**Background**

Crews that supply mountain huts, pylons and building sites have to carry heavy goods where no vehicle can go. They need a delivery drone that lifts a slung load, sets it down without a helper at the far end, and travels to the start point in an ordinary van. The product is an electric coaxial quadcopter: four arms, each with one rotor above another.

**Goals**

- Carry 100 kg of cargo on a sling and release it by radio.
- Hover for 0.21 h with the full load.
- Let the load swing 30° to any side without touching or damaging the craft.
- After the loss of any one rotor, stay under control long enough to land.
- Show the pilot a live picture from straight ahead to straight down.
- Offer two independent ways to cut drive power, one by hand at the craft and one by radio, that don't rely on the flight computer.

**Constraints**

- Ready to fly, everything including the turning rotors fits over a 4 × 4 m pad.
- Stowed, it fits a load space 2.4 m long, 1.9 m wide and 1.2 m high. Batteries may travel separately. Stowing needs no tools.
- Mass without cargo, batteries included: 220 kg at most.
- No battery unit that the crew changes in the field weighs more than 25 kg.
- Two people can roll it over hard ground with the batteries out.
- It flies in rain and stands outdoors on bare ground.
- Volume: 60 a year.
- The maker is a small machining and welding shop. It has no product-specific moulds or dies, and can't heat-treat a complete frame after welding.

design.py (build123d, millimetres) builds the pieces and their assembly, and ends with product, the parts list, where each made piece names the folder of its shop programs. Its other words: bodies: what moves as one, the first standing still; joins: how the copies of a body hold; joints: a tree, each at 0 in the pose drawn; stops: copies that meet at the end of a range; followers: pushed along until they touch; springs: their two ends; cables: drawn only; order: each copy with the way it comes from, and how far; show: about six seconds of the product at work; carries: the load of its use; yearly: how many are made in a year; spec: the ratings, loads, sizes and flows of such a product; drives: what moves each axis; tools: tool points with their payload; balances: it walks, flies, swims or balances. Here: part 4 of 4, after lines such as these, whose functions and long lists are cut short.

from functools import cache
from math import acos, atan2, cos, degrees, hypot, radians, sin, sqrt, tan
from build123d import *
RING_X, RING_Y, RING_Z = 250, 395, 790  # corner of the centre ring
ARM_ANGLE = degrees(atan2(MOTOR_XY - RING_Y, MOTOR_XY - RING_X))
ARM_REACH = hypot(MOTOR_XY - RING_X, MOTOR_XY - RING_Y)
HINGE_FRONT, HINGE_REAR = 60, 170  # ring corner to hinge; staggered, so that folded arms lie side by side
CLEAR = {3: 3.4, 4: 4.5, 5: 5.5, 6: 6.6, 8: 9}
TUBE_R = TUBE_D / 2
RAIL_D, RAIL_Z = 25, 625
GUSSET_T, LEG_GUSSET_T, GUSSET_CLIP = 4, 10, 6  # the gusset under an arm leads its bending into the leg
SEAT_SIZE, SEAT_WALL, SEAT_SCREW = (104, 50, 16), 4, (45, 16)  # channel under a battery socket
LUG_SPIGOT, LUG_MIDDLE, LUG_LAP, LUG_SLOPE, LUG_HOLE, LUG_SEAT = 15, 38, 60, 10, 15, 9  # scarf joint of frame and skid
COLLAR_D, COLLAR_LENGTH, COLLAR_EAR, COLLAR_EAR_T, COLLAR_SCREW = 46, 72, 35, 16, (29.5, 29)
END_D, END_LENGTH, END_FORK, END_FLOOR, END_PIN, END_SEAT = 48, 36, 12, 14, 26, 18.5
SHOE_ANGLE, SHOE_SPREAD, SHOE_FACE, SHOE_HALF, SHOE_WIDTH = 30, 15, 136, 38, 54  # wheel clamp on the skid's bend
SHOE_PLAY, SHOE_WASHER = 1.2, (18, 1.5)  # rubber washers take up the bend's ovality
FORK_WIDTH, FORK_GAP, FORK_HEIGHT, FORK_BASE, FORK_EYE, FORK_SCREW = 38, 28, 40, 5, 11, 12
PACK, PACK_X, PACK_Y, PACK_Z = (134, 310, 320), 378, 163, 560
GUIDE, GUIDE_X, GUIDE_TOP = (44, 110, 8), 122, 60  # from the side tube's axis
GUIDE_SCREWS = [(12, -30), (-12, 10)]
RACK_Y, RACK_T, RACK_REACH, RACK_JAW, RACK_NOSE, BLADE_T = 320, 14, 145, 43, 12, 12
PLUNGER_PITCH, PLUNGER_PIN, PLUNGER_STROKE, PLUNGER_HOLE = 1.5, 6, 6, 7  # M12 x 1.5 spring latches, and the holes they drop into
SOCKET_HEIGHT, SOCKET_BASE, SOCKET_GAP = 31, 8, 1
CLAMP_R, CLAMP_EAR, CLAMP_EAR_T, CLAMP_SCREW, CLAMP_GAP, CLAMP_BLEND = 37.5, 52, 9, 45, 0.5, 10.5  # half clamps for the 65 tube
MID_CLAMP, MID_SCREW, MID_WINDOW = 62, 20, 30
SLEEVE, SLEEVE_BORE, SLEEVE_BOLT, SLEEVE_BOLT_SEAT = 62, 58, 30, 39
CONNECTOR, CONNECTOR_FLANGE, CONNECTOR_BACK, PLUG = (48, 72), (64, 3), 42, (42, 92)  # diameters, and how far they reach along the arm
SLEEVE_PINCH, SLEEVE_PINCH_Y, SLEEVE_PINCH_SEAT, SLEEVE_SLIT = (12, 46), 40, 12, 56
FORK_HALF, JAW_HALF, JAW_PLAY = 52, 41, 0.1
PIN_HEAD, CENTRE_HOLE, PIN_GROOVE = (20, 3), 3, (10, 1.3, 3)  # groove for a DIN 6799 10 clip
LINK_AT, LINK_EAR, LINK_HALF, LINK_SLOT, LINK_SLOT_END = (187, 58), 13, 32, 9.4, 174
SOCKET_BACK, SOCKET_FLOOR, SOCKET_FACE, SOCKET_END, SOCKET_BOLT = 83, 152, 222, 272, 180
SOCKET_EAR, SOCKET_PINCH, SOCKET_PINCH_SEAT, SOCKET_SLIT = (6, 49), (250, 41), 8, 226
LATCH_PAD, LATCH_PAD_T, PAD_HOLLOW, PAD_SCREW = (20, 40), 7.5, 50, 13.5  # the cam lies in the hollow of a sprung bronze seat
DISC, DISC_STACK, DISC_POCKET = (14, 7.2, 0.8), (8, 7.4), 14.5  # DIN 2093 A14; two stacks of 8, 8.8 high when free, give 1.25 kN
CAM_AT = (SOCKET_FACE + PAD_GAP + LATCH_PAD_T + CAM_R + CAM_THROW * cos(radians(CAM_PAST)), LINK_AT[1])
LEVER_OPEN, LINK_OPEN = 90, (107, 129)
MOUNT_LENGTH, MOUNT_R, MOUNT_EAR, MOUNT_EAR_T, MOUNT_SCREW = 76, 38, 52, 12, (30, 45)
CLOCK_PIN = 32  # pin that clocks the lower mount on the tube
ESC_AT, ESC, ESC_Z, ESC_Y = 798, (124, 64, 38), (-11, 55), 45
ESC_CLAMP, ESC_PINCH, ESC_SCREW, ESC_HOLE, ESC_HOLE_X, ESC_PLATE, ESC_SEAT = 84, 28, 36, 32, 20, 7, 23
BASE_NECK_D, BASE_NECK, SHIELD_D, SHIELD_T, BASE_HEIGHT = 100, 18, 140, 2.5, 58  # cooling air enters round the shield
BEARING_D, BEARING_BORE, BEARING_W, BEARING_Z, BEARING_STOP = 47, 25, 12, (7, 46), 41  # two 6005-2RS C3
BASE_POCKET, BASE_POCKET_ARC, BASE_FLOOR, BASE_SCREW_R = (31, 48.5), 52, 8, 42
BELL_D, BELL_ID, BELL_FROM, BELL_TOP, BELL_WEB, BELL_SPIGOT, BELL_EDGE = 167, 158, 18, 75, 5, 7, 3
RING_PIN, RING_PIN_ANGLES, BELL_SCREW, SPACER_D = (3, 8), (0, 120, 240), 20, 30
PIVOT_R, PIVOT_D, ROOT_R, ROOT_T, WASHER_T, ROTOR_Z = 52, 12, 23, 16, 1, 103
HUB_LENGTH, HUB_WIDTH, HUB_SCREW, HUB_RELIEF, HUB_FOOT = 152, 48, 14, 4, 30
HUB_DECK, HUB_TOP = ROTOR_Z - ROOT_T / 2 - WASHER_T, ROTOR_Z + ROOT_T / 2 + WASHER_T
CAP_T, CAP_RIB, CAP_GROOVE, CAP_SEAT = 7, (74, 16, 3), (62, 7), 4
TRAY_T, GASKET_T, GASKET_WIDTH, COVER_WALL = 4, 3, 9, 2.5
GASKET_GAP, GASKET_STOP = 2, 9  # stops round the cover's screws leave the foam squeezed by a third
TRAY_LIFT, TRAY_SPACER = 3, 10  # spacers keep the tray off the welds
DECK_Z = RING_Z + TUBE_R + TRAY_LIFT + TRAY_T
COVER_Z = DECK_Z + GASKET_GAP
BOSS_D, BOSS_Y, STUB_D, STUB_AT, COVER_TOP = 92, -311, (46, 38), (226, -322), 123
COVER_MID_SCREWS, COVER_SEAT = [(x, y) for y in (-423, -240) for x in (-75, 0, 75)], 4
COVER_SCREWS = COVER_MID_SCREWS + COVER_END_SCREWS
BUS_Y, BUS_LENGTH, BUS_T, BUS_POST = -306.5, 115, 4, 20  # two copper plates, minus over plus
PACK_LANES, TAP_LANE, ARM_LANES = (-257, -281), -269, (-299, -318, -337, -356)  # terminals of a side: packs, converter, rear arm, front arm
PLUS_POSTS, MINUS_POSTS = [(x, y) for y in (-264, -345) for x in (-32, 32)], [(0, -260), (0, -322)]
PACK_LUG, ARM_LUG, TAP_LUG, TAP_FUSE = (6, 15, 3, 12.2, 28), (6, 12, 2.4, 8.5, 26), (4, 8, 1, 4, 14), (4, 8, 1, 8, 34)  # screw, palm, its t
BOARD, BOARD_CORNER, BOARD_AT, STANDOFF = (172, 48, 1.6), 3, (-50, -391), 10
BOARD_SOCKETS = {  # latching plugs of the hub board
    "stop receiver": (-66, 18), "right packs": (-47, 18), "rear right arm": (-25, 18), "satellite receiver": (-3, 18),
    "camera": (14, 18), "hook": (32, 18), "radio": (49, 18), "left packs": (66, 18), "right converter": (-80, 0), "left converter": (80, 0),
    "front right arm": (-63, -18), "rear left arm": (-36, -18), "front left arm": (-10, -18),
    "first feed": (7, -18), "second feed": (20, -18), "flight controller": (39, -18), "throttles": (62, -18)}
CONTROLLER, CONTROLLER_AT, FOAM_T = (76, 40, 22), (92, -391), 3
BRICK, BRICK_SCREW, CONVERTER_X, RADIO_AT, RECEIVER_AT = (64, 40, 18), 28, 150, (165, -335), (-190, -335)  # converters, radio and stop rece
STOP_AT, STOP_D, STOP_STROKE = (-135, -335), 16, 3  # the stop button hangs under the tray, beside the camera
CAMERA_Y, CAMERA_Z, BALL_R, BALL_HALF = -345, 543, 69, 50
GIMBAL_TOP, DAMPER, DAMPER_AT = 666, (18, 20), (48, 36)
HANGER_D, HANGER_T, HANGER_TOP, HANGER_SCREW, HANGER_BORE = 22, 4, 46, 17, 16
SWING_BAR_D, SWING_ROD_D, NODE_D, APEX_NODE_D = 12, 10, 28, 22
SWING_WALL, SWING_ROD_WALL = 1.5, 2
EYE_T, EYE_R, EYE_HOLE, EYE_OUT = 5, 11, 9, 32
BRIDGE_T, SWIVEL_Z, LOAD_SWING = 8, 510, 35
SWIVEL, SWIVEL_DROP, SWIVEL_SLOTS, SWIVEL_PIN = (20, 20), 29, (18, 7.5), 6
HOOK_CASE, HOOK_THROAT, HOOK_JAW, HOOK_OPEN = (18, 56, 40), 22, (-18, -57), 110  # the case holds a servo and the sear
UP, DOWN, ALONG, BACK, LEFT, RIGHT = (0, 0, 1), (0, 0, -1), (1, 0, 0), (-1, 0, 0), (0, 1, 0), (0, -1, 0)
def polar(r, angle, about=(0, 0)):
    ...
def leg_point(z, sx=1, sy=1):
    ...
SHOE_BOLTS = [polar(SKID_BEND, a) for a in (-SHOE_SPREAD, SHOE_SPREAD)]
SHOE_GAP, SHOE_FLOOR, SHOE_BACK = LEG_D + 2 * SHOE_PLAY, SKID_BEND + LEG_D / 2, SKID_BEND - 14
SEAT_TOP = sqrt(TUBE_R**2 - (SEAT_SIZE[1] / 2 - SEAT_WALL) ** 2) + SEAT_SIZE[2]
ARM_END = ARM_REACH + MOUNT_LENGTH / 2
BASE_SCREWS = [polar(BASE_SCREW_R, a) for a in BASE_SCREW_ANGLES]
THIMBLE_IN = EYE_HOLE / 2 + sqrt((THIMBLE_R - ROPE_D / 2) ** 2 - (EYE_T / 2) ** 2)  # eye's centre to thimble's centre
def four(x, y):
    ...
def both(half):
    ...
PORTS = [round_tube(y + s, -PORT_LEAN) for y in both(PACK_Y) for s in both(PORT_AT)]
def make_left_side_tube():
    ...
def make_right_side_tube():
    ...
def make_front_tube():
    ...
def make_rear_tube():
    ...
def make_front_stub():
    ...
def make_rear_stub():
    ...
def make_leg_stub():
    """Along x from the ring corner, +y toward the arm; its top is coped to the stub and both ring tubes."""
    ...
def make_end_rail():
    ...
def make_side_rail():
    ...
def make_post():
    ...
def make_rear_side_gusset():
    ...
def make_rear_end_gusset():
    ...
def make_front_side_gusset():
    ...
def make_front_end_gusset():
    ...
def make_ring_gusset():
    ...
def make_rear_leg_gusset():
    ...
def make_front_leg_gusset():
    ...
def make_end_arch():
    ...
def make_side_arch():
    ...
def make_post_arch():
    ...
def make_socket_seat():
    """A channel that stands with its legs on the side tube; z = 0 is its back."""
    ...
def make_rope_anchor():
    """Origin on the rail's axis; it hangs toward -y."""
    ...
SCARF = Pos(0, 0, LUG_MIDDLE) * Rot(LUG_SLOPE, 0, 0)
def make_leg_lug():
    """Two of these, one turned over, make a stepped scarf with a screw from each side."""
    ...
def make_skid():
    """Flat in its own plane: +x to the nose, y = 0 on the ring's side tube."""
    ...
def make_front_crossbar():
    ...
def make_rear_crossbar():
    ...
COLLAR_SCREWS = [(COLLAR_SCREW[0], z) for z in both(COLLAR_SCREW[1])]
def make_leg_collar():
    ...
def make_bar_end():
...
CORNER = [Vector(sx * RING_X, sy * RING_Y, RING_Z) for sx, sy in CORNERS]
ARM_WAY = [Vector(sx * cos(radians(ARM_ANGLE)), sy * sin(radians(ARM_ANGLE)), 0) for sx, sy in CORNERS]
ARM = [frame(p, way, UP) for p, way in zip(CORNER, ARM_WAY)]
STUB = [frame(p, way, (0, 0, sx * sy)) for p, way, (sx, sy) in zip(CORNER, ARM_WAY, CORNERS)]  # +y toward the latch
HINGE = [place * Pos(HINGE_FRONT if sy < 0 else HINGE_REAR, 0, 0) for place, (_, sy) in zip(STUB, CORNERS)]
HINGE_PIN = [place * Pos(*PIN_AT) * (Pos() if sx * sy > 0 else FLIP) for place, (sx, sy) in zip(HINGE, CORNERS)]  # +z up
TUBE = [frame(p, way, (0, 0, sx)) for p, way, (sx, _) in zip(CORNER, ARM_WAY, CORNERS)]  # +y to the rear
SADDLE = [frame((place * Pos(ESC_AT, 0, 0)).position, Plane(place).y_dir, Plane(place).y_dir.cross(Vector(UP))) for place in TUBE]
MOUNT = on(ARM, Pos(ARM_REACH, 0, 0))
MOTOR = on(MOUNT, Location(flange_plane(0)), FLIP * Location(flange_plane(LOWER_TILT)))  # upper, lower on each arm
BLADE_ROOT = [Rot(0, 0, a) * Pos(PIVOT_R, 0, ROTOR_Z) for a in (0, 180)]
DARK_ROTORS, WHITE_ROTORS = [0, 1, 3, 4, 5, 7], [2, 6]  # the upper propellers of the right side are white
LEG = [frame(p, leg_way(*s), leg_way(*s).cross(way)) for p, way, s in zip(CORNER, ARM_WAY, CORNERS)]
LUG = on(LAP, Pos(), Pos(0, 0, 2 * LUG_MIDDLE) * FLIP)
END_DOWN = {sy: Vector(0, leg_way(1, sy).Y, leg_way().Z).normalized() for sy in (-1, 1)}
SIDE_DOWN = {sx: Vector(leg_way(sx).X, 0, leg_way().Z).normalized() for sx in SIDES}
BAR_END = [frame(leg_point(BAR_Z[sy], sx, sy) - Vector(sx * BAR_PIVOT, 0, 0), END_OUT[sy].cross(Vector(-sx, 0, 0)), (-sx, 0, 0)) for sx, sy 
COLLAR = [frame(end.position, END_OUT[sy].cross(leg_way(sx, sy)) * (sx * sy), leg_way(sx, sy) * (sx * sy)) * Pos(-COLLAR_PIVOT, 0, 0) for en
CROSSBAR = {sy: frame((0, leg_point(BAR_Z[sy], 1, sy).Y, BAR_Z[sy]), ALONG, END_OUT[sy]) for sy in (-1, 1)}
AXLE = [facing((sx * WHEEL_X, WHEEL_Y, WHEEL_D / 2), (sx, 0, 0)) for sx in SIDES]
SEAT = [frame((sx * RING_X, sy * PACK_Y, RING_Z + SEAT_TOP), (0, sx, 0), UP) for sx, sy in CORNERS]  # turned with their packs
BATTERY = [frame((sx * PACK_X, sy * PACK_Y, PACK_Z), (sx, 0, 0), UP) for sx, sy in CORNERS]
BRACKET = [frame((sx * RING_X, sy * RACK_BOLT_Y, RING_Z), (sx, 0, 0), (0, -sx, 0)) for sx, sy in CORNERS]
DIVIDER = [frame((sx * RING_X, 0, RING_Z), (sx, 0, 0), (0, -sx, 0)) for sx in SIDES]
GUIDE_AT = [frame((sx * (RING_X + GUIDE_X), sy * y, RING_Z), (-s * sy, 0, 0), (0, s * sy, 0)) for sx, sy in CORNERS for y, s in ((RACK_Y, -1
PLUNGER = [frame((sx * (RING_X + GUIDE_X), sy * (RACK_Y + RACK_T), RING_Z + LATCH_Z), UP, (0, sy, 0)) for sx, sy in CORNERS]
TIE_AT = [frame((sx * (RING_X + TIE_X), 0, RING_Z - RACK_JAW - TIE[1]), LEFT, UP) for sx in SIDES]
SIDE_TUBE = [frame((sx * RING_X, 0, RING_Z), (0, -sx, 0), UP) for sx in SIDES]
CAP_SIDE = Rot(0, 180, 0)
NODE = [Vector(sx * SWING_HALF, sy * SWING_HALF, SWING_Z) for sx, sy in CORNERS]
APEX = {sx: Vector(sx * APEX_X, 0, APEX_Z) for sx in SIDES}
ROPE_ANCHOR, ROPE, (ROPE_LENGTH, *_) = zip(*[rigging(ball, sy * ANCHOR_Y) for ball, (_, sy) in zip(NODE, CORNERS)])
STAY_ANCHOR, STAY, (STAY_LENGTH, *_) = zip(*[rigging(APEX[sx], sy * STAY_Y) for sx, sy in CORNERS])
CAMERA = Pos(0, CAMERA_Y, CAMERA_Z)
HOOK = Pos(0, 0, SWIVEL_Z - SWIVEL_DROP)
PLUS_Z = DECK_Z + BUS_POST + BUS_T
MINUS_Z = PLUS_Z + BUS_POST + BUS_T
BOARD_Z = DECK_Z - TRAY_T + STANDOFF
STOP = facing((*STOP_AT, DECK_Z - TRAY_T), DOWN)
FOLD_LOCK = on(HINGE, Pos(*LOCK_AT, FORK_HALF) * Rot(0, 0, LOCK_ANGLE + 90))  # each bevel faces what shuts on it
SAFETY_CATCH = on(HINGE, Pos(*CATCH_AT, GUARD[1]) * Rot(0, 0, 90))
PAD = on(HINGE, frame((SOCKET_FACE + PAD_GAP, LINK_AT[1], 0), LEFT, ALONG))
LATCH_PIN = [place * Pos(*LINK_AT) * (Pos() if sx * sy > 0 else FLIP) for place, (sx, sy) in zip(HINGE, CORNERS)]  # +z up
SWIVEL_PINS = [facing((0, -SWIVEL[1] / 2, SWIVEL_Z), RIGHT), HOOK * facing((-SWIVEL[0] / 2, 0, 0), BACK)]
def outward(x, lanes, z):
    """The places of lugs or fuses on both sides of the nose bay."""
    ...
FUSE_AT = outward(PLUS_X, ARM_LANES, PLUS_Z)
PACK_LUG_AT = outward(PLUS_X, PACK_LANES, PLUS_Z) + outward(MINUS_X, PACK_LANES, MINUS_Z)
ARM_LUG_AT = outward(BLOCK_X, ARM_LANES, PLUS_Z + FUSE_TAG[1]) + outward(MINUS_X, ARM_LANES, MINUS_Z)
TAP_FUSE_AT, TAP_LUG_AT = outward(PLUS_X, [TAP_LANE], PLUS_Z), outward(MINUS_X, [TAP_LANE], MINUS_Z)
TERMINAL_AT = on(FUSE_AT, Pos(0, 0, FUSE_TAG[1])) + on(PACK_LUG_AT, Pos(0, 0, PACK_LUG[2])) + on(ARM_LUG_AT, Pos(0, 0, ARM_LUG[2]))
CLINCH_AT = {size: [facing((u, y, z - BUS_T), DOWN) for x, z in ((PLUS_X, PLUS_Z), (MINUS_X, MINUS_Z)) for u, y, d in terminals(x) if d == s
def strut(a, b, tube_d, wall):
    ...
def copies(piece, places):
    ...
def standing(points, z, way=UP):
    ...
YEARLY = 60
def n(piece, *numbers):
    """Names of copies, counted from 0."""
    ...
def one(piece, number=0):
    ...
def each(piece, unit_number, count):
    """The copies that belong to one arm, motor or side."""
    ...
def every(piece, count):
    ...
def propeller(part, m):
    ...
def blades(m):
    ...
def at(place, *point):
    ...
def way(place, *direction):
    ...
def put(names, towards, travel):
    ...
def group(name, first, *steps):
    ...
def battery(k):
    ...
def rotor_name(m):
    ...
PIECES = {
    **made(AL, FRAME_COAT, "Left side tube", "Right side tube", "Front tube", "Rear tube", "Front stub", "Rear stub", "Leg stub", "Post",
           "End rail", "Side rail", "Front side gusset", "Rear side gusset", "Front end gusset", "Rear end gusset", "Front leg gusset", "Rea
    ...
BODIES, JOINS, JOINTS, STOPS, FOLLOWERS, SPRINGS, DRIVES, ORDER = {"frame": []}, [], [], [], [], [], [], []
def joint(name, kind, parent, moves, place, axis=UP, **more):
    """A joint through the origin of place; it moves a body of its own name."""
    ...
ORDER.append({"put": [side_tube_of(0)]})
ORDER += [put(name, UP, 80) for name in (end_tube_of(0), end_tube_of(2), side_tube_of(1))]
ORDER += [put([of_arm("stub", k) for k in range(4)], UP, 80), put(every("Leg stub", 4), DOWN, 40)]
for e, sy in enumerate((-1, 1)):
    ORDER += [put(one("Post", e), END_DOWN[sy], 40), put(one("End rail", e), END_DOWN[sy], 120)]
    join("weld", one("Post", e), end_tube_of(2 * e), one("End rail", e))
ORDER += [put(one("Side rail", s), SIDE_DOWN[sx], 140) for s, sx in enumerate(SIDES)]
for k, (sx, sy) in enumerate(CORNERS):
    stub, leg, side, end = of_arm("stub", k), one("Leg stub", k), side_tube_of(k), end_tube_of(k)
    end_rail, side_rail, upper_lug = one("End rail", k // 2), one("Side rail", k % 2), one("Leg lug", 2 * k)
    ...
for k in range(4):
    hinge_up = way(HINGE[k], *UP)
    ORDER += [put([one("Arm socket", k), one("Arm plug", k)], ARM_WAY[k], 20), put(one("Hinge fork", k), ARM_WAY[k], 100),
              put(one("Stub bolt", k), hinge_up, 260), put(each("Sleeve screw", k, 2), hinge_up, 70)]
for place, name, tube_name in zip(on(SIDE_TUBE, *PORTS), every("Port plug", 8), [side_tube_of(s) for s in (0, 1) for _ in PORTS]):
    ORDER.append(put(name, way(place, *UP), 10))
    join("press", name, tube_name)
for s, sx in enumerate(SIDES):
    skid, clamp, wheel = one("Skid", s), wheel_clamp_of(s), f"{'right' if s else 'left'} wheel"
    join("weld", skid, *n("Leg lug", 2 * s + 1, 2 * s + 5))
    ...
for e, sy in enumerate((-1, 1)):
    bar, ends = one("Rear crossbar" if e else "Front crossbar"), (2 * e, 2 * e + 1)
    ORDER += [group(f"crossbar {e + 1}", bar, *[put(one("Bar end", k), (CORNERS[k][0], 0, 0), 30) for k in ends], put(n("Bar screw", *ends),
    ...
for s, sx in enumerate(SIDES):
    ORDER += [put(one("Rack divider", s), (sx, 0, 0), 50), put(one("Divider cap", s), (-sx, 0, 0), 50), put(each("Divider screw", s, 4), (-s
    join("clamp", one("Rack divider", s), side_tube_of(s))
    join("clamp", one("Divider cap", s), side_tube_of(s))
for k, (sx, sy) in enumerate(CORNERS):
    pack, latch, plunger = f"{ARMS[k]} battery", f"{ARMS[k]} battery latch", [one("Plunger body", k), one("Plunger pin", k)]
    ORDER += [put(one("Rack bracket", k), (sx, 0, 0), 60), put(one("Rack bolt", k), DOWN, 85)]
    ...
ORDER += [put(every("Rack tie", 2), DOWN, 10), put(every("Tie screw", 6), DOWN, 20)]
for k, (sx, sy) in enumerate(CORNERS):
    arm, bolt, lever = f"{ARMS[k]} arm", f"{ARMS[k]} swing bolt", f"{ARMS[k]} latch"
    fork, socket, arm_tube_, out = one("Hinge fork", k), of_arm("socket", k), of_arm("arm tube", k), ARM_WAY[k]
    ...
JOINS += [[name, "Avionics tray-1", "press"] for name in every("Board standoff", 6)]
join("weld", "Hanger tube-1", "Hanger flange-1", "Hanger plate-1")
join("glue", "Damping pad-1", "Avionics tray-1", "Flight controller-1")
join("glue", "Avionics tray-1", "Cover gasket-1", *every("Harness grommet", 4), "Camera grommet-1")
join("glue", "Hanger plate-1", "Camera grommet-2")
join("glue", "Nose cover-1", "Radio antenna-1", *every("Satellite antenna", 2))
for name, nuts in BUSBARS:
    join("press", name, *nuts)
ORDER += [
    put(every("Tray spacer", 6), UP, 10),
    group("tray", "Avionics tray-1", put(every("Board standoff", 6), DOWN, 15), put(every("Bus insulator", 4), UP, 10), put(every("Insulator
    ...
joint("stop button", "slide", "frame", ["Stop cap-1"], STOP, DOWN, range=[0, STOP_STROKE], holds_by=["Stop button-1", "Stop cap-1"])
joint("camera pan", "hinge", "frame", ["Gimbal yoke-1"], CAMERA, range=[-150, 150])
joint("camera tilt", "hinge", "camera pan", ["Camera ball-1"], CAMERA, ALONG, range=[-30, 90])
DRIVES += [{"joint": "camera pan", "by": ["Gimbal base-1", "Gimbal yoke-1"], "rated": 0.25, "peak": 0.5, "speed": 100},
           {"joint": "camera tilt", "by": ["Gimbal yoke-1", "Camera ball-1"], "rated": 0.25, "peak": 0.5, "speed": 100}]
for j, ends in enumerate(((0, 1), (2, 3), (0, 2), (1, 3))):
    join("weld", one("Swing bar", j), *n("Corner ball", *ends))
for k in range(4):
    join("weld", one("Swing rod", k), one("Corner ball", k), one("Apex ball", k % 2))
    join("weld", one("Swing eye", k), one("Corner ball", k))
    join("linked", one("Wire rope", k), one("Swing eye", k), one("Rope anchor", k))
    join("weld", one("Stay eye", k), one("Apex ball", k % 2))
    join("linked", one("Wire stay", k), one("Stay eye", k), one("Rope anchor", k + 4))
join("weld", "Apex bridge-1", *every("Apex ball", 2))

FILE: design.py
ORDER += [
    group("load frame", "Swing bar-1", put("Corner ball-1", ALONG, 20), put("Corner ball-2", BACK, 20), put(n("Swing bar", 2, 3), LEFT, 20),
          put(n("Corner ball", 2), LEFT, 20), put("Swing bar-2", BACK, 20), put("Corner ball-4", (-0.7071, 0.7071, 0), 20),
          *[put(one("Swing rod", k), (APEX[CORNERS[k][0]] - NODE[k]).normalized(), 20) for k in range(4)], put(every("Apex ball", 2), UP, 30),
          put("Apex bridge-1", UP, 30), *[put(one("Swing eye", k), way(ROPE[k], *ALONG), 20) for k in range(4)],
          *[put(one("Stay eye", k), way(STAY[k], *ALONG), 20) for k in range(4)],
          group("hook", "Swivel-1", put(["Hook body-1", "Hook jaw-1"], DOWN, 20), put("Swivel pin-2", BACK, 30), put("Swivel nut-2", ALONG, 12)),
          put("@hook", DOWN, 30), put("Swivel pin-1", RIGHT, 30), put("Swivel nut-1", LEFT, 12)),
    put("@load frame", DOWN, 100), {"put": every("Wire rope", 4) + every("Wire stay", 4), "in_place": "threaded"}]  # through the eyes, drawn taut, then swaged
joint("load roll", "hinge", "frame", ["Swivel-1", *every("Swivel pin", 2), *every("Swivel nut", 2)], Pos(0, 0, SWIVEL_Z), LEFT, range=list(both(LOAD_SWING)), holds_by="load")
joint("load pitch", "hinge", "load roll", ["Hook body-1"], HOOK, ALONG, range=list(both(LOAD_SWING)), holds_by="load")
joint("hook jaw", "hinge", "load pitch", ["Hook jaw-1"], HOOK * Pos(0, *HOOK_JAW), BACK, range=[0, HOOK_OPEN])
DRIVES.append({"joint": "hook jaw", "by": ["Hook body-1", "Hook jaw-1"], "rated": 1, "peak": 2, "speed": 180,
               "brake": True})  # the sear in the body holds the loaded jaw's tip; the servo trips it and shuts the empty jaw

for m in range(8):
    axis, washers = way(MOTOR[m], *UP), each("Blade washer", m, 4)
    ORDER += [group(f"propeller {m + 1}", propeller("hub", m), put(each("Blade bolt", m, 2), [-v for v in axis], 60), put(washers[::2], axis, 45), put(blades(m), axis, 45),
                    put(washers[1::2], axis, 30), put(propeller("cap", m), axis, 25), put(each("Blade nut", m, 2), axis, 20)),
              put(f"@propeller {m + 1}", axis, 20), put(each("Hub screw", m, 4), axis, 65)]
for k, (sx, sy) in enumerate(CORNERS):
    ORDER += [put(battery(k), UP, 360), put([one("Plunger body", k), one("Plunger pin", k)], (0, sy, 0), 32)]

# Supply rails
#   103.6 V (92 to 118): 500 A in loaded hover; 1,000 A at the thrust limit (1,130 A on empty packs), which the controller allows for 10 s.
#     Four packs in parallel, each with its own 400 A fuse, pre-charge and switch, on a 35 mm2 pair from its socket to terminals of its own
#     on the bus plates: 125 A in hover, 282 A at most. Every branch is fused at the plus plate: 180 A a speed controller, 3 A a converter.
#   12 V A, 3.5 A, from the right converter: a fuse each for the four arms, the camera, the hook and the flight controller's first feed.
#   12 V B, from the left converter: the flight controller's second feed, behind a diode and a capacitor. No outside lead hangs on B.
#   12 V core, 1 A, from A or B through diodes: a fuse each for the radio, the stop receiver and the 5 V regulator.
#   5 V, 0.2 A: the regulator on the hub board.
# Drives and sensors
#   8 rotor motors, sensorless, no brake: each on three 10 mm2 phase leads and a thermistor pair from its own speed controller (120 A, 300 A peak),
#     which has a 16 mm2 pair from the bus: 62 A in hover, 141 A at most. Throttle and telemetry (CAN, with PWM as a spare) come by
#     the arm's signal cable, which also feeds the arm light. All pass the arm connector in the hinge.
#     The controllers' flying leads are crimped into that plug, and meet the motors' leads in bullet plugs inside the tube.
#   Camera pan and tilt motors with their encoders: drivers in the gimbal; 12 V and CAN by the camera cable, video by Ethernet to the radio.
#   Hook servo: driver in the hook; 12 V and CAN by the hook cable.
#   Flight controller (inertial sensors, barometer, compass): two feeds and two signal cables to the hub board.
#   Two satellite receivers: 5 V and CAN, from one to the other. They give the heading; the compass lies by the power leads and isn't used in flight.
#   Radio: 12 V and serial, and two coaxial leads to its antenna. Pack monitors: CAN, from socket to socket on each side.
# Stop: the button under the tray, or the stop receiver on its own radio link, signals on both stop lines of the packs' cables;
#   all four packs then open their switches, which cuts all drives without the flight controller. One line alone cuts nothing.
# The frame is no conductor: both poles float. All leads are fine-stranded, in silicone; the phase leads are in PTFE.
# They are laced in braided sleeves where they pass metal, and the thin ones end in keyed plugs; sleeves and those plugs aren't drawn
PACK_LEAD, ARM_LEAD, PHASE_LEAD, SIGNAL_LEAD, THIN_LEAD, SENSOR_LEAD = 10.5, 7.5, 5, 4, 3, 2  # diameters
CABLE_BEND = 3.2  # bend radius in diameters
RED, BLACK, GREY, ORANGE = "#c0281e rubber", "black rubber", "grey rubber", "#e07818 rubber"
PAIR, SPREAD, SIGNAL_WAY = 5, 11, (2, -18)  # an arm's four leads lie in a square, which spreads round each cross bolt; its signal cable lies under them
FRONT_DROPS, REAR_DROPS, PACK_DROPS = (192, 170), (-294, -303), (-257, -276)  # where the power leads go down into the ring
FRONT_SIGNAL_DROP, REAR_SIGNAL_DROP, PACK_SIGNAL_DROP, SIGNAL_LANE = 152, -286, -244, -378  # the same for the signal cables, and their lane over the board
SLACK_FROM, SLACK_STEP, SLACK_R, SLACK_TURNS = 430, 32, 25, 2  # a loose helix in the arm tube gives 100 mm for folding, and draws it back
CEILING, UNDER_ROOF, SERVICE_LOOP = GASKET_GAP + COVER_TOP - COVER_WALL, 59, (205, -368)  # slack in the antenna leads lets the cover lift
SENSOR_BESIDE = 11  # under the bell's vanes the thermistor lead lies beside the phase leads
HOOK_TIE, HOOK_LOOP = 60, (45, -130, -35)  # the hook's cable leaves its stay in a loop that lets the hook swing
CABLES = []


def cable(d, finish, *runs):
    """runs: (body, corners). The cable goes straight from corner to corner, with a bend at each."""
    bodies = [body for body, corners in runs for _ in corners]
    p = [Vector(corner) for _, corners in runs for corner in corners]
    ways = [(b - a).normalized() for a, b in zip(p, p[1:])]
    stations = [(bodies[0], p[0], ways[0])]
    for body, corner, into, out in zip(bodies[1:], p[1:], ways, ways[1:]):
        half, radius = radians(into.get_angle(out)) / 2, CABLE_BEND * d
        if half < 0.01:
            stations.append((body, corner, into))
            continue
        middle = (body, corner + (out - into).normalized() * radius * (1 / cos(half) - 1), (into + out).normalized())
        stations += [(body, corner - into * radius * tan(half), into), *[middle] * (half > 0.3), (body, corner + out * radius * tan(half), out)]
    stations.append((bodies[-1], p[-1], ways[-1]))
    CABLES.append({"d": d, "finish": finish, "through": [[body, [round(v, 2) for v in point], [round(v, 4) for v in to]] for body, point, to in stations]})


def bay(x, y, height):
    return Vector(x, y, DECK_Z + height)


def from_lug(place, lug):
    return (place * Pos(lug[4], 0, lug[3] / 2 + 0.2)).position


def from_board(socket, height):
    x, y = BOARD_AT[0] + BOARD_SOCKETS[socket][0], BOARD_AT[1] + BOARD_SOCKETS[socket][1]
    return [Vector(x, y, BOARD_Z + BOARD[2]), bay(x, y, height)]


def down_to(x, y, height, end):
    return [bay(x, y, height), bay(x, y, end)]


def to_stub(sx, socket):
    """Round the service loop and up to the outer (-1) or inner (1) socket of a satellite receiver."""
    y = socket * (SIGNAL_LEAD + 1) / 2
    return [bay(sx * (SERVICE_LOOP[0] - y), SERVICE_LOOP[1] + y, UNDER_ROOF), *down_to(sx * (STUB_AT[0] - y), STUB_AT[1], UNDER_ROOF, CEILING - 44)]


def in_arm(k, x, back, up):
    """x from the ring corner; back: toward the speed controllers."""
    return CORNER[k] + ARM_WAY[k] * x + Plane(TUBE[k]).y_dir * back + Vector(0, 0, up)


def out_to_controller(k, d, finish, start, back, up, entry):
    """From a way inside the ring, round its corner to the arm connector; then from its plug along the arm to a speed controller."""
    sy, hinge, arm = CORNERS[k][1], HINGE_FRONT if k < 2 else HINGE_REAR, f"{ARMS[k]} arm"
    turn, wide = ARM_ANGLE if sy < 0 else 90 - ARM_ANGLE, SPREAD if back > 0 else -SPREAD
    cable(d, finish, ("frame", [*start, in_arm(k, -wide * tan(radians(turn / 2)), wide, up), in_arm(k, hinge + CONNECTOR_BACK, wide, up)]))
    helix = [in_arm(k, SLACK_FROM + SLACK_STEP * w, *polar(SLACK_R, degrees(atan2(up, back)) + 90 * w)) for w in range(4 * SLACK_TURNS + 1)]
    up_on_plug = max(up, SPREAD - PLUG[0] / 2 - 4)
    cable(d, finish, ("frame", [in_arm(k, hinge + PLUG[1], wide, up_on_plug)]),
          (arm, [in_arm(k, hinge + SOCKET_BOLT + 15, wide, up_on_plug), *helix, in_arm(k, ESC_AT - 70, back, up),
                 in_arm(k, ESC_AT + entry[0], back, up), in_arm(k, ESC_AT + entry[0], ESC_Y, entry[1])]))


def down_front_tube(sx, x, y, top, z):
    return [Vector(sx * x, y - RING_Y, top), Vector(sx * x, y - RING_Y, RING_Z + z)]


def down_side_tube(sx, x, y, top, z):
    return [Vector(sx * (RING_X + x), y, top), Vector(sx * (RING_X + x), y, RING_Z + z)]


ESC_UPPER, ESC_LOWER = 28, -3  # where the leads enter the two controllers
for k, (sx, sy) in enumerate(CORNERS):
    arm, s, rear = f"{ARMS[k]} arm", k % 2, sy > 0
    for pole, finish in ((0, RED), (1, BLACK)):
        back = (PAIR, -PAIR)[pole]
        for row, up, entry in ((0, PAIR, ESC_UPPER), (1, -PAIR, ESC_LOWER)):
            lug = from_lug(ARM_LUG_AT[8 * pole + 4 * s + 2 * (not rear) + row], ARM_LUG)
            if rear:  # along the floor of the side tube, under the packs' leads
                drop = down_side_tube(sx, -back, REAR_DROPS[row], lug.Z, (-12, -20.5)[row])
                start = [lug, Vector(sx * 135, lug.Y, lug.Z), Vector(sx * 205, REAR_DROPS[row], lug.Z), *drop, Vector(drop[1].X, PACK_Y + 40, drop[1].Z),
                         (sx * (RING_X - SPREAD * back / PAIR), RACK_Y - 25, RING_Z + up)]
            else:
                start = [lug, Vector(sx * (140 - 5 * row), lug.Y, lug.Z), *down_front_tube(sx, FRONT_DROPS[row], back, lug.Z, up)]
            out_to_controller(k, ARM_LEAD, finish, start, back, up, ((-17, -7)[pole], entry))
        lug, x, z = from_lug(PACK_LUG_AT[4 * pole + 2 * s + rear], PACK_LUG), (-6, 6)[pole], (11, -1)[rear]  # the pack's pair; its socket is turned with it
        blade_y = sy * PACK_Y + sx * (-12, 12)[pole]
        cable(PACK_LEAD, finish, ("frame", [lug, Vector(sx * 150, lug.Y, lug.Z), *down_side_tube(sx, x, PACK_DROPS[rear], max(lug.Z, DECK_Z + 45), z),
                                            (sx * (RING_X + x), blade_y, RING_Z + z), (sx * (RING_X + x), blade_y, RING_Z + SEAT_TOP + 5)]))
    height = 45 if rear else 30
    start = from_board(arm, height) + [bay(x, SIGNAL_LANE, height) for x in ((-62 if rear else -50), 112) if sx > 0]
    if rear:  # along the inner wall of the side tube
        y, wall = REAR_SIGNAL_DROP, sx * (RING_X - 18)
        start += [*[bay(-112, -364, height)] * (sx < 0), bay(sx * 205, y, height), *down_side_tube(sx, 0, y, DECK_Z + height, 18),
                  (wall, y, RING_Z - 8), (wall, PACK_Y + 40, RING_Z - 8), (sx * (RING_X - SPREAD), RACK_Y - 25, RING_Z + SIGNAL_WAY[1])]
    else:
        start += down_front_tube(sx, FRONT_SIGNAL_DROP, 0, DECK_Z + height, SIGNAL_WAY[1])
    out_to_controller(k, SIGNAL_LEAD, GREY, start, *SIGNAL_WAY, (0, ESC_LOWER - 1))
    cable(THIN_LEAD, GREY, (arm, [in_arm(k, ESC_AT, y, z) for y, z in ((ESC_Y, 10), (ESC_Y - 14, 10), (ESC_Y - 14, 32), (ESC_Y, 32))]))
    cable(THIN_LEAD, GREY, (arm, [in_arm(k, x, y, 3) for x, y in ((ESC_AT + 1, ESC_Y), (ESC_AT + 1, -14), (ARM_END - 16, -14))]))
    for m, up, lane in ((2 * k, ESC_UPPER, 8), (2 * k + 1, ESC_LOWER, -8)):
        for d, y, x, z in ((PHASE_LEAD, -6, 0, lane), (PHASE_LEAD, 0, 0, lane), (PHASE_LEAD, 6, 0, lane), (SENSOR_LEAD, 3, 2.2, lane / 3)):
            top, last = BASE_HEIGHT + 4.6, y if d == PHASE_LEAD else SENSOR_BESIDE
            corners = (x - 15.5, y, x / 2 - 13), (LEAD_WAY[0] + x, y, 1.2 + x / 2), (LEAD_WAY[0] + 2 * x, (y + last) / 2, top), (-57, last, top)
            inside = [(MOTOR[m] * Pos(u, 0, w)).position + Plane(TUBE[k]).y_dir * v for u, v, w in corners]
            entry = ESC_AT + 13 + y + 4 * x
            cable(d, ORANGE if d == PHASE_LEAD else GREY, (arm, [in_arm(k, entry, ESC_Y, up), in_arm(k, entry, y, z), in_arm(k, ARM_REACH - 15 + x, y, z), *inside]))
for s, sx in enumerate(SIDES):
    side, x, z, top = ("left", "right")[s], sx * RING_X + 5, RING_Z + 22, RING_Z + SEAT_TOP
    cable(THIN_LEAD, GREY, ("frame", [*from_board(f"{side} packs", 76), bay(sx * 100, PACK_SIGNAL_DROP - 2, 76), bay(sx * 140, PACK_SIGNAL_DROP, 40),
                                      *down_side_tube(sx, 0, PACK_SIGNAL_DROP, DECK_Z + 40, z - RING_Z), (x, -PACK_Y - 22, z), (x, -PACK_Y - 22, top)]))
    cable(THIN_LEAD, GREY, ("frame", [(sx * RING_X, 23 - PACK_Y, top), (sx * RING_X, 23 - PACK_Y, z), (x, PACK_Y - 22, z), (x, PACK_Y - 22, top)]))
    x, y = CONVERTER_AT[s]
    plus, minus = from_lug(TAP_FUSE_AT[s], TAP_FUSE), from_lug(TAP_LUG_AT[s], TAP_LUG)
    cable(THIN_LEAD, RED, ("frame", [plus, plus + Vector(sx * 10, 0, 0), bay(x - sx * 38, y, 11), bay(x - sx * (BRICK_SCREW - 5), y, 11)]))
    cable(THIN_LEAD, BLACK, ("frame", [minus, *down_to(x - sx * 3, y, minus.Z - DECK_Z, BRICK[2])]))
    cable(SIGNAL_LEAD, RED, ("frame", [*from_board(f"{side} converter", 39), *[bay(37, -369, 39)] * (sx > 0), bay(sx * 126, -369, 39), *down_to(x - sx * 15, y, 39, BRICK[2])]))
    x, y = RADIO_AT[0] + 3 + sx * 12, RADIO_AT[1] + 7
    loop = [bay(u, v + 3 * sx, z) for u, v, z in ((147, -303, UNDER_ROOF), (100, PACK_LANES[0], 90), (30 - 6 * sx, PACK_LANES[0], 90))]
    cable(THIN_LEAD, BLACK, ("frame", [*down_to(x, y, UNDER_ROOF, BRICK[2])[::-1], *loop, *down_to(-6 * sx, BOSS_Y, 90, CEILING - 16)]))
x = CONTROLLER_AT[0] - CONTROLLER[0] / 2 + 4
for socket, d, finish, y, height in (("throttles", SIGNAL_LEAD, GREY, -9, 36), ("flight controller", SIGNAL_LEAD, GREY, -3, 42), ("second feed", THIN_LEAD, RED, 3, 42), ("first feed", THIN_LEAD, RED, 9, 42)):
    y += CONTROLLER_AT[1]
    cable(d, finish, ("frame", [*from_board(socket, height), *down_to(x - 14, y, 47, FOAM_T + 11.5), bay(x, y, FOAM_T + 11.5)]))
x, y = RECEIVER_AT[0] + BRICK_SCREW - 5, RECEIVER_AT[1]
cable(SIGNAL_LEAD, GREY, ("frame", [*from_board("stop receiver", 32), bay(-150, -374, 11), bay(RECEIVER_AT[0], -374, 11), bay(RECEIVER_AT[0], y - BRICK[1] / 2, 11)]))
cable(THIN_LEAD, GREY, ("frame", [bay(STOP_AT[0] - STOP_D / 2 + 0.5, y, 14), bay(x, y, 14)]))
cable(SIGNAL_LEAD, GREY, ("frame", [*from_board("radio", 82), bay(100, RADIO_AT[1] + 7, 82), *down_to(RADIO_AT[0] - 21, RADIO_AT[1] + 7, UNDER_ROOF, BRICK[2])]))
cable(SIGNAL_LEAD, GREY, ("frame", [*from_board("satellite receiver", UNDER_ROOF), bay(-100, SIGNAL_LANE, UNDER_ROOF), *to_stub(-1, -1)]))
cable(SIGNAL_LEAD, GREY, ("frame", [*to_stub(-1, 1)[::-1], *[bay(x, -362, z) for x, z in ((-130, UNDER_ROOF), (-95, 100), (95, 100), (130, UNDER_ROOF))], *to_stub(1, 1)]))
cable(PHASE_LEAD, BLACK, ("frame", from_board("camera", 80) + down_to(-3, CAMERA_Y + 2, 80, GIMBAL_TOP - DECK_Z)))
cable(SIGNAL_LEAD, GREY, ("frame", [*down_to(3, CAMERA_Y + 2, 72, GIMBAL_TOP - DECK_Z)[::-1], bay(100, RADIO_AT[1] + 14, 72),
                                    *down_to(RADIO_AT[0] - 15, RADIO_AT[1] + 13, UNDER_ROOF - 4, BRICK[2])]))  # video
rail_end = leg_point(RAIL_Z, 1, -1) + Vector(-15, 15, 0)

cable(THIN_LEAD, BLACK,  # down the camera's column, then tied along the post, the rails and a stay
      ("frame", [*from_board("hook", 70), *down_to(0, CAMERA_Y - 4, 70, GIMBAL_TOP + 8 - DECK_Z), (0, rail_end.Y + 9, GIMBAL_TOP + 8), (0, rail_end.Y, RAIL_Z),
                 rail_end - Vector(12, 0, 0), rail_end + Vector(-1, 22, 0), rail_end + Vector(-1, 60, 0),
                 *[at(STAY[0], EYE_OUT + THIMBLE_IN + x, -4.5, 0) for x in (STAY_LENGTH - 45, HOOK_TIE)]]),
      ("load roll", [at(HOOK, *HOOK_LOOP)]), ("load pitch", [at(HOOK, 0, -60, -25), at(HOOK, 0, -HOOK_CASE[1] / 2, -25)]))

if __name__ == "__main__":
    hub, cap, upper_blade = make_propeller_hub(), make_propeller_cap(), make_upper_blade()
    module = make_module()
    assembly = Compound(children=[
        SIDE_TUBE[0] * make_left_side_tube(),  # Left side tube-1
        SIDE_TUBE[1] * make_right_side_tube(),  # Right side tube-1
        frame((0, -RING_Y, RING_Z), BACK, UP) * make_front_tube(),  # Front tube-1
        frame((0, RING_Y, RING_Z), ALONG, UP) * make_rear_tube(),  # Rear tube-1
        *copies(make_front_stub(), STUB[:2]),  # Front stub
        *copies(make_rear_stub(), STUB[2:]),  # Rear stub
        *copies(make_leg_stub(), LEG),  # Leg stub
        *copies(make_post(), [frame((0, sy * RING_Y, RING_Z), END_DOWN[sy], (sy, 0, 0)) for sy in (-1, 1)]),  # Post
        *copies(make_end_rail(), [frame((0, leg_point(RAIL_Z, 1, sy).Y, RAIL_Z), ALONG, -END_DOWN[sy]) for sy in (-1, 1)]),  # End rail
        *copies(make_side_rail(), [frame((leg_point(RAIL_Z, sx).X, 0, RAIL_Z), LEFT, -SIDE_DOWN[sx]) for sx in SIDES]),  # Side rail
        *copies(make_front_side_gusset(), on(STUB[:2], FLIP * Pos(0, 0, -GUSSET_T / 2))),  # Front side gusset
        *copies(make_rear_side_gusset(), on(STUB[2:], FLIP * Pos(0, 0, -GUSSET_T / 2))),  # Rear side gusset
        *copies(make_front_end_gusset(), on(STUB[:2], Pos(0, 0, -GUSSET_T / 2))),  # Front end gusset
        *copies(make_rear_end_gusset(), on(STUB[2:], Pos(0, 0, -GUSSET_T / 2))),  # Rear end gusset
        *copies(make_front_leg_gusset(), [mid_plane(CORNER[k], ARM_WAY[k], DOWN, LEG_GUSSET_T) for k in (0, 1)]),  # Front leg gusset
        *copies(make_rear_leg_gusset(), [mid_plane(CORNER[k], ARM_WAY[k], DOWN, LEG_GUSSET_T) for k in (2, 3)]),  # Rear leg gusset
        *copies(make_ring_gusset(), [mid_plane(p, (0, -sy, 0), (-sx, 0, 0)) for p, (sx, sy) in zip(CORNER, CORNERS)]),  # Ring gusset
        *copies(make_end_arch(), [mid_plane(p, (-sx, 0, 0), END_DOWN[sy]) for p, (sx, sy) in zip(CORNER, CORNERS)]),  # End arch
        *copies(make_side_arch(), [mid_plane(p, (0, -sy, 0), SIDE_DOWN[sx]) for p, (sx, sy) in zip(CORNER, CORNERS)]),  # Side arch
        *copies(make_post_arch(), [mid_plane((0, sy * RING_Y, RING_Z), (sx, 0, 0), END_DOWN[sy]) for sx, sy in CORNERS]),  # Post arch
        *copies(make_socket_seat(), on(SEAT, FLIP)),  # Socket seat
        *copies(make_rope_anchor(), ROPE_ANCHOR + STAY_ANCHOR),  # Rope anchor
        *copies(make_port_plug(), on(SIDE_TUBE, *PORTS)),  # Port plug
        *copies(make_leg_lug(), LUG),  # Leg lug
        *copies(cap_screw(8, 25), on(LUG, SCARF * facing((0, -LUG_SEAT, LUG_HOLE), RIGHT))),  # Leg screw
        *copies(make_skid(), [skid_place(sx) for sx in SIDES]),  # Skid
        *copies(make_leg_collar(), COLLAR),  # Leg collar
        *copies(cap_screw(5, 16), on(COLLAR, *[facing((x, COLLAR_EAR_T / 2, z), LEFT) for x, z in COLLAR_SCREWS])),  # Collar screw
        *copies(make_bar_end(), BAR_END),  # Bar end
        *copies(cap_screw(8, 40), on(BAR_END, facing((0, END_SEAT, 0), LEFT))),  # Bar bolt
        *copies(cap_screw(5, 40), on(BAR_END, facing((0, END_SEAT, END_PIN), LEFT))),  # Bar screw
        CROSSBAR[-1] * make_front_crossbar(),  # Front crossbar-1
        CROSSBAR[1] * make_rear_crossbar(),  # Rear crossbar-1
        shoe_place(1) * make_left_wheel_clamp(),  # Left wheel clamp-1
        shoe_place(-1) * make_right_wheel_clamp(),  # Right wheel clamp-1
        *copies(ring(SHOE_WASHER[0], CLEAR[6], SHOE_WASHER[1]), on([*map(shoe_place, SIDES), *map(foot_place, SIDES)], *standing(SHOE_BOLTS, SHOE_GAP / 2, DOWN), *standing(SHOE_BOLTS, -SHOE_GAP / 2))),  # Clamp washer
        *copies(cap_screw(6, 55), on([shoe_place(sx) for sx in SIDES], *standing(SHOE_BOLTS, SHOE_WIDTH / 2))),  # Wheel clamp bolt
        *copies(make_skid_foot(), [foot_place(sx) for sx in SIDES]),  # Skid foot
        *copies(cap_screw(6, 55), on([foot_place(sx) for sx in SIDES], *standing(SHOE_BOLTS, SHOE_WIDTH / 2))),  # Foot bolt
        *copies(make_wheel_fork(), [fork_place(sx) for sx in SIDES]),  # Wheel fork
        *copies(button_screw(6, 16), on([fork_place(sx) for sx in SIDES], *[facing((FORK_BASE, 0, z), ALONG) for z in both(FORK_SCREW)])),  # Fork screw
        *copies(make_wheel(), AXLE),  # Wheel
        *copies(make_wheel_sleeve(), AXLE),  # Wheel sleeve
        *copies(cap_screw(8, 50), on(AXLE, Pos(0, 0, FORK_WIDTH / 2))),  # Axle bolt
        *copies(lock_nut(8), on(AXLE, FLIP * Pos(0, 0, FORK_WIDTH / 2))),  # Axle nut
        *copies(make_rack_bracket(), BRACKET),  # Rack bracket
        *copies(cap_screw(6, 80), on(BRACKET, facing((0, 4 - RACK_JAW, 0), RIGHT))),  # Rack bolt
        *copies(make_rack_divider(), DIVIDER),  # Rack divider
        *copies(make_divider_cap(), on(DIVIDER, CAP_SIDE)),  # Divider cap
        *copies(cap_screw(5, 16), on(DIVIDER, *[facing((1 - CLAMP_EAR_T, y, z), BACK) for y, z in four(CLAMP_SCREW, MID_SCREW)])),  # Divider screw
        *copies(make_battery_guide(), GUIDE_AT),  # Battery guide
        *copies(sunk_screw(5, 16), on(GUIDE_AT, *standing(GUIDE_SCREWS, GUIDE[2] - 0.2))),  # Guide screw
        *copies(make_rack_tie(), TIE_AT),  # Rack tie
        *copies(button_screw(5, 16), on(TIE_AT, *[facing((x, 0, 0), DOWN) for x in TIE_SCREWS])),  # Tie screw
        *copies(plunger_body(PLUNGER_THREAD), PLUNGER),  # Plunger body
        *copies(plunger_pin(PLUNGER_THREAD), PLUNGER),  # Plunger pin
        *copies(make_battery_socket(), SEAT),  # Battery socket
        *copies(cap_screw(4, 12), on(SEAT, *standing(four(*SEAT_SCREW), SOCKET_BASE))),  # Socket screw
        *copies(make_battery_case(), BATTERY),  # Battery case
        *copies(make_battery_base(), BATTERY),  # Battery base
        *copies(make_battery_lid(), BATTERY),  # Battery lid
        *copies(make_battery_grip(), BATTERY),  # Battery grip
        *copies(make_hinge_fork(), HINGE),  # Hinge fork
        *copies(make_arm_socket(), HINGE),  # Arm socket
        *copies(make_arm_plug(), HINGE),  # Arm plug
        *copies(cap_screw(8, 80), on(HINGE, Pos(SLEEVE_BOLT, 0, SLEEVE_BOLT_SEAT))),  # Stub bolt
        *copies(cap_screw(6, 30), on(HINGE, *[Pos(x, SLEEVE_PINCH_Y, SLEEVE_PINCH_SEAT) for x in SLEEVE_PINCH])),  # Sleeve screw
        *copies(make_front_socket(), HINGE[:2]),  # Front socket
        *copies(make_rear_socket(), HINGE[2:]),  # Rear socket
        *copies(make_hinge_bush(), on(HINGE_PIN, Pos(0, 0, -SOCKET_HALF), FLIP * Pos(0, 0, -SOCKET_HALF))),  # Hinge bush
        *copies(make_hinge_pin(), on(HINGE_PIN, Pos(0, 0, FORK_HALF))),  # Hinge pin
        *copies(e_clip(PIN_GROOVE[0]), on(HINGE_PIN, Pos(0, 0, FORK_HALF - PIN_GRIP - PIN_GROOVE[1] + 0.02))),  # Pin clip
        *copies(sunk_screw(6, 80), on(HINGE, Pos(SOCKET_BOLT, 0, SOCKET_HALF - 0.28))),  # Tube bolt
        *copies(cap_screw(5, 20), on(HINGE, *[facing((SOCKET_PINCH[0], -SOCKET_PINCH_SEAT, z), RIGHT) for z in both(SOCKET_PINCH[1])])),  # Tube screw
        *copies(make_latch_pad(), PAD),  # Latch pad
        *copies(make_pad_screw(), on(PAD, *[facing((0, y, 0), DOWN) for y in both(PAD_SCREW)])),  # Pad screw
        *copies(make_disc_stack(), on(PAD, *[Pos(0, y, -DISC_STACK[1]) for y in both(PAD_SCREW)])),  # Latch spring
        *copies(plunger_body(CATCH_THREAD), SAFETY_CATCH + FOLD_LOCK),  # Catch body
        *copies(plunger_pin(CATCH_THREAD), SAFETY_CATCH + FOLD_LOCK),  # Catch pin
        *copies(make_swing_bolt(), on(HINGE, Pos(*LINK_AT))),  # Swing bolt
        *copies(make_latch_pin(), on(LATCH_PIN, Pos(0, 0, LINK_HALF))),  # Latch pin
        *copies(e_clip(7), on(LATCH_PIN, Pos(0, 0, LINK_HALF - LATCH_PIN_GRIP - 0.93))),  # Latch clip
        *copies(make_barrel_nut(), on(HINGE, Pos(*CAM_AT))),  # Barrel nut
        *copies(make_front_lever(), on(HINGE[:2], Pos(*CAM_AT))),  # Front lever
        *copies(make_rear_lever(), on(HINGE[2:], Pos(*CAM_AT))),  # Rear lever
        *copies(make_front_arm_tube(), TUBE[:2]),  # Front arm tube
        *copies(make_rear_arm_tube(), TUBE[2:]),  # Rear arm tube
        *copies(make_arm_light(), on(ARM, facing((ARM_END, 0, 0), ALONG))),  # Arm light
        *copies(make_controller_saddle(), SADDLE),  # Controller saddle
        *copies(make_controller_cap(), on(SADDLE, CAP_SIDE)),  # Controller cap
        *copies(cap_screw(5, 20), on(SADDLE, *[facing((1 - CLAMP_EAR_T, y, z), BACK) for y, z in four(CLAMP_SCREW, ESC_PINCH)])),  # Saddle screw
        *copies(make_speed_controller(), on(SADDLE, *[frame((ESC_Y, y, 0), UP, ALONG) for y in ESC_Z[::-1]])),  # Speed controller
        *copies(cap_screw(5, 30), on(SADDLE, *[facing((ESC_Y + ESC_SEAT, y, z), ALONG) for y, z in ESC_SCREWS])),  # Controller screw
        *copies(make_upper_mount(), MOUNT),  # Upper mount
        *copies(make_lower_mount(), on(MOUNT, FLIP)),  # Lower mount
        *copies(spring_pin(4, 10), on(MOUNT, FLIP * Pos(CLOCK_PIN, 0, TUBE_R - 3))),  # Clock pin
        *copies(cap_screw(6, 25), on(MOUNT, *standing(four(*MOUNT_SCREW), MOUNT_EAR_T))),  # Mount screw
        *copies(make_motor_base(), MOTOR),  # Motor base
        *copies(cap_screw(6, 20), on(MOTOR, *standing(BASE_SCREWS, BASE_FLOOR))),  # Motor screw
        *copies(make_stator_core(), MOTOR),  # Stator core
        *copies(make_stator_winding(), MOTOR),  # Stator winding
        *copies(make_bearing_outer(), on(MOTOR, *[Pos(0, 0, z) for z in BEARING_Z])),  # Bearing outer
        *copies(make_bearing_inner(), on(MOTOR, *[Pos(0, 0, z) for z in BEARING_Z])),  # Bearing inner
        *copies(make_motor_shaft(), MOTOR),  # Motor shaft
        *copies(make_bearing_spacer(), on(MOTOR, Pos(0, 0, BEARING_Z[0] + BEARING_W))),  # Bearing spacer
        *copies(make_circlip(), on(MOTOR, Pos(0, 0, BEARING_Z[0]))),  # Circlip
        *copies(make_bell_cap(), MOTOR),  # Bell cap
        *copies(make_rotor_ring(), MOTOR),  # Rotor ring
        *copies(spring_pin(*RING_PIN), on(MOTOR, *[facing(*pin) for pin in RING_PINS])),  # Ring pin
        *copies(sunk_screw(4, 12), on(MOTOR, *standing(BELL_SCREWS, BELL_TOP - 0.22))),  # Bell screw
        *copies(make_magnet_ring(), MOTOR),  # Magnet ring
        *copies(hub, [MOTOR[m] for m in DARK_ROTORS]),  # Propeller hub
        *copies(hub, [MOTOR[m] for m in WHITE_ROTORS]),  # White hub
        *copies(cap, on([MOTOR[m] for m in DARK_ROTORS], Pos(0, 0, HUB_TOP))),  # Propeller cap
        *copies(cap, on([MOTOR[m] for m in WHITE_ROTORS], Pos(0, 0, HUB_TOP))),  # White cap
        *copies(cap_screw(6, 55), on(MOTOR, *standing(four(HUB_SCREW, HUB_SCREW), HUB_TOP + CAP_SEAT))),  # Hub screw
        *copies(make_blade_bolt(), on(MOTOR, *standing(PIVOTS, PIVOT_FOOT, DOWN))),  # Blade bolt
        *copies(lock_nut(10), on(MOTOR, *standing(PIVOTS, PIVOT_SEAT))),  # Blade nut
        *copies(make_blade_washer(), on(MOTOR, *[Pos(x, 0, z) for x in (PIVOT_R, -PIVOT_R) for z in (HUB_DECK, HUB_TOP - WASHER_T)])),  # Blade washer
        *copies(upper_blade, on([MOTOR[0], MOTOR[4]], *BLADE_ROOT)),  # Upper blade
        *copies(upper_blade, on([MOTOR[m] for m in WHITE_ROTORS], *BLADE_ROOT)),  # White blade
        *copies(make_lower_blade(), on(MOTOR[1::2], *[root * FLIP for root in BLADE_ROOT])),  # Lower blade
        Pos(0, 0, DECK_Z - TRAY_T) * make_avionics_tray(),  # Avionics tray-1
        *copies(ring(TRAY_SPACER, CLEAR[4], TRAY_LIFT), standing(TRAY_SCREWS, RING_Z + TUBE_R)),  # Tray spacer
        *copies(button_screw(4, 12), standing(TRAY_SCREWS, DECK_Z)),  # Tray screw
        *copies(make_harness_grommet(), on([Pos(0, 0, DECK_Z)], *HARNESS_WAYS)),  # Harness grommet
        *copies(make_camera_grommet(), [Pos(0, CAMERA_Y, DECK_Z), Pos(0, CAMERA_Y, GIMBAL_TOP + DAMPER[1]) * FLIP]),  # Camera grommet
        Pos(0, 0, DECK_Z) * make_cover_gasket(),  # Cover gasket-1
        Pos(0, 0, COVER_Z) * make_nose_cover(),  # Nose cover-1
        *copies(cap_screw(4, 10), standing(COVER_SCREWS, COVER_Z + COVER_SEAT)),  # Cover screw
        *copies(make_bus_insulator(), standing(PLUS_POSTS, DECK_Z) + standing(MINUS_POSTS, PLUS_Z)),  # Bus insulator
        *copies(button_screw(5, 10), standing(PLUS_POSTS, DECK_Z - TRAY_T, DOWN) + standing(MINUS_POSTS, PLUS_Z - BUS_T, DOWN)),  # Insulator screw
        Pos(0, 0, PLUS_Z - BUS_T) * make_busbar(),  # Busbar-1
        Pos(0, 0, MINUS_Z - BUS_T) * make_minus_busbar(),  # Minus busbar-1
        *copies(button_screw(5, 10), standing(PLUS_POSTS, PLUS_Z) + standing(MINUS_POSTS, MINUS_Z)),  # Busbar screw
        *copies(clinch_nut(6), CLINCH_AT[6]),  # Terminal nut
        *copies(clinch_nut(4), CLINCH_AT[4]),  # Tap nut
        *copies(make_terminal_block(), outward(BLOCK_X, [BLOCK_Y], DECK_Z)),  # Terminal block
        *copies(button_screw(4, 10), standing(BLOCK_SCREWS, DECK_Z - TRAY_T, DOWN)),  # Block screw
        *copies(make_arm_fuse(), FUSE_AT),  # Arm fuse
        *copies(cable_lug(*PACK_LUG), PACK_LUG_AT),  # Cable lug
        *copies(cable_lug(*ARM_LUG), ARM_LUG_AT),  # Arm lug
        *copies(cable_lug(*TAP_FUSE), TAP_FUSE_AT),  # Converter fuse
        *copies(cable_lug(*TAP_LUG), TAP_LUG_AT),  # Converter lug
        *copies(terminal_screw(6, 14), TERMINAL_AT),  # Terminal screw
        *copies(terminal_screw(4, 10), on(TAP_FUSE_AT + TAP_LUG_AT, Pos(0, 0, TAP_LUG[2]))),  # Tap screw
        STOP * make_stop_button(),  # Stop button-1
        STOP * make_stop_cap(),  # Stop cap-1
        Pos(*STOP_AT, DECK_Z) * make_stop_nut(),  # Stop nut-1
        *copies(standoff(), standing(BOARD_POSTS, DECK_Z - TRAY_T)),  # Board standoff
        Pos(*BOARD_AT, BOARD_Z) * make_hub_board(),  # Hub board-1
        *copies(cap_screw(3, 8), standing(BOARD_POSTS, BOARD_Z + BOARD[2])),  # Board screw
        Pos(*CONTROLLER_AT, DECK_Z) * make_damping_pad(),  # Damping pad-1
        Pos(*CONTROLLER_AT, DECK_Z + FOAM_T) * make_flight_controller(),  # Flight controller-1
        *copies(module, [Pos(*p, DECK_Z) for p in CONVERTER_AT]),  # Converter
        Pos(*RADIO_AT, DECK_Z) * module,  # Radio-1
        Pos(*RECEIVER_AT, DECK_Z) * module,  # Stop receiver-1
        *copies(cap_screw(3, 6), standing(BRICK_SCREWS, DECK_Z + 3)),  # Module screw
        Pos(0, BOSS_Y, COVER_Z + COVER_TOP - COVER_WALL) * make_radio_antenna(),  # Radio antenna-1
        *copies(make_satellite_antenna(), [Pos(sx * STUB_AT[0], STUB_AT[1], COVER_Z + COVER_TOP - COVER_WALL) for sx in SIDES]),  # Satellite antenna
        Pos(0, CAMERA_Y, DECK_Z - TRAY_T - HANGER_T) * make_hanger_flange(),  # Hanger flange-1
        frame((0, CAMERA_Y, GIMBAL_TOP + DAMPER[1] + HANGER_T), UP, ALONG) * make_hanger_tube(),  # Hanger tube-1
        Pos(0, CAMERA_Y, GIMBAL_TOP + DAMPER[1]) * make_hanger_plate(),  # Hanger plate-1
        *copies(button_screw(4, 8), standing(HANGER_SCREWS, DECK_Z)),  # Hanger screw
        *copies(make_camera_damper(), on([CAMERA], *standing(four(*DAMPER_AT), GIMBAL_RISE))),  # Camera damper

        *copies(button_screw(4, 10), on([CAMERA], *standing(four(*DAMPER_AT), GIMBAL_RISE + DAMPER[1] + HANGER_T))),  # Damper screw
        CAMERA * make_gimbal_base(),  # Gimbal base-1
        CAMERA * make_gimbal_yoke(),  # Gimbal yoke-1
        CAMERA * make_camera_ball(),  # Camera ball-1
        *copies(make_ball(NODE_D), [Pos(p) for p in NODE]),  # Corner ball
        *copies(make_ball(APEX_NODE_D), [Pos(APEX[sx]) for sx in SIDES]),  # Apex ball
        *copies(make_swing_bar(), [strut(NODE[a], NODE[b], SWING_BAR_D, SWING_WALL) for a, b in ((0, 1), (2, 3), (0, 2), (1, 3))]),  # Swing bar
        *copies(make_swing_rod(), [strut(p, APEX[sx], SWING_ROD_D, SWING_ROD_WALL) for p, (sx, _) in zip(NODE, CORNERS)]),  # Swing rod
        *copies(make_swing_eye(), on(ROPE, Pos(0, 0, -EYE_T / 2))),  # Swing eye
        *copies(make_stay_eye(), on(STAY, Pos(0, 0, -EYE_T / 2))),  # Stay eye
        *copies(make_rope(ROPE_LENGTH), on(ROPE, Pos(EYE_OUT + THIMBLE_IN, 0, 0))),  # Wire rope
        *copies(make_rope(STAY_LENGTH), on(STAY, Pos(EYE_OUT + THIMBLE_IN, 0, 0))),  # Wire stay
        mid_plane((0, 0, SWIVEL_Z), ALONG, UP, BRIDGE_T) * make_apex_bridge(),  # Apex bridge-1
        Pos(0, 0, SWIVEL_Z) * make_swivel(),  # Swivel-1
        *copies(make_swivel_pin(), SWIVEL_PINS),  # Swivel pin
        *copies(lock_nut(5), on(SWIVEL_PINS, FLIP * Pos(0, 0, SWIVEL[0]))),  # Swivel nut
        HOOK * make_hook_body(),  # Hook body-1
        HOOK * Pos(0, *HOOK_JAW) * make_hook_jaw(),  # Hook jaw-1
    ])


def spin(turns):
    return {rotor_name(m): 360 * turns for m in range(8)}


def arms(part, angle):
    return {f"{arm} {part}": angle for arm in ARMS}


product = {
    "name": "Coaxial X8 cargo drone",
    "yearly": YEARLY,
    "pieces": PIECES,
    "bodies": BODIES,
    "joins": JOINS,
    "joints": JOINTS,
    "stops": STOPS,
    "followers": FOLLOWERS,
    "springs": SPRINGS,
    "drives": DRIVES,
    "tools": [{"on": "Hook body-1", "at": at(HOOK, 0, 0, HOOK_JAW[1] + 5), "payload_kg": 100}],
    "carries": [{"on": ["Hook jaw-1"], "newtons": 1000}],
    "balances": True,
    "cables": CABLES,
    "order": ORDER,
    "show": [
        {"move": arms("safety catch", PLUNGER_STROKE) | arms("fold lock", PLUNGER_STROKE), "seconds": 0.2},
        {"move": arms("latch", LEVER_OPEN), "seconds": 0.3},
        {"move": arms("swing bolt", 60), "seconds": 0.3},
        {"move": arms("arm", 35), "seconds": 0.7},
        {"move": arms("arm", 0), "seconds": 0.7},
        {"move": arms("swing bolt", 0), "seconds": 0.3},
        {"move": arms("latch", 0), "seconds": 0.3},
        {"move": arms("safety catch", 0) | arms("fold lock", 0), "seconds": 0.2},
        {"move": spin(1) | {"camera pan": 60}, "seconds": 0.8},
        {"move": spin(4) | {"camera pan": -60, "camera tilt": 30, "load roll": 20}, "seconds": 1.2, "steady": True},
        {"move": spin(7) | {"camera pan": 0, "camera tilt": 90, "load roll": 0, "load pitch": 20}, "seconds": 1.2, "steady": True},
        {"move": spin(9) | {"load pitch": 0, "hook jaw": HOOK_OPEN}, "seconds": 0.8, "steady": True},
    ],
    "spec": {
        "grams": 208000,
        "size": [None, None, 990], "volts": 103.6, "watts": 51700, "run_hours": 0.21,
        "loads": [*[{"on": one("Upper mount", k), "newtons": 1200, "way": list(UP)} for k in (0, 2)],  # a rotor pair at the controller's thrust limit, 1.6 times loaded hover
                  {"on": "Hook jaw-1", "newtons": 1570, "way": list(DOWN)}],  # the cargo at that limit
    },
}
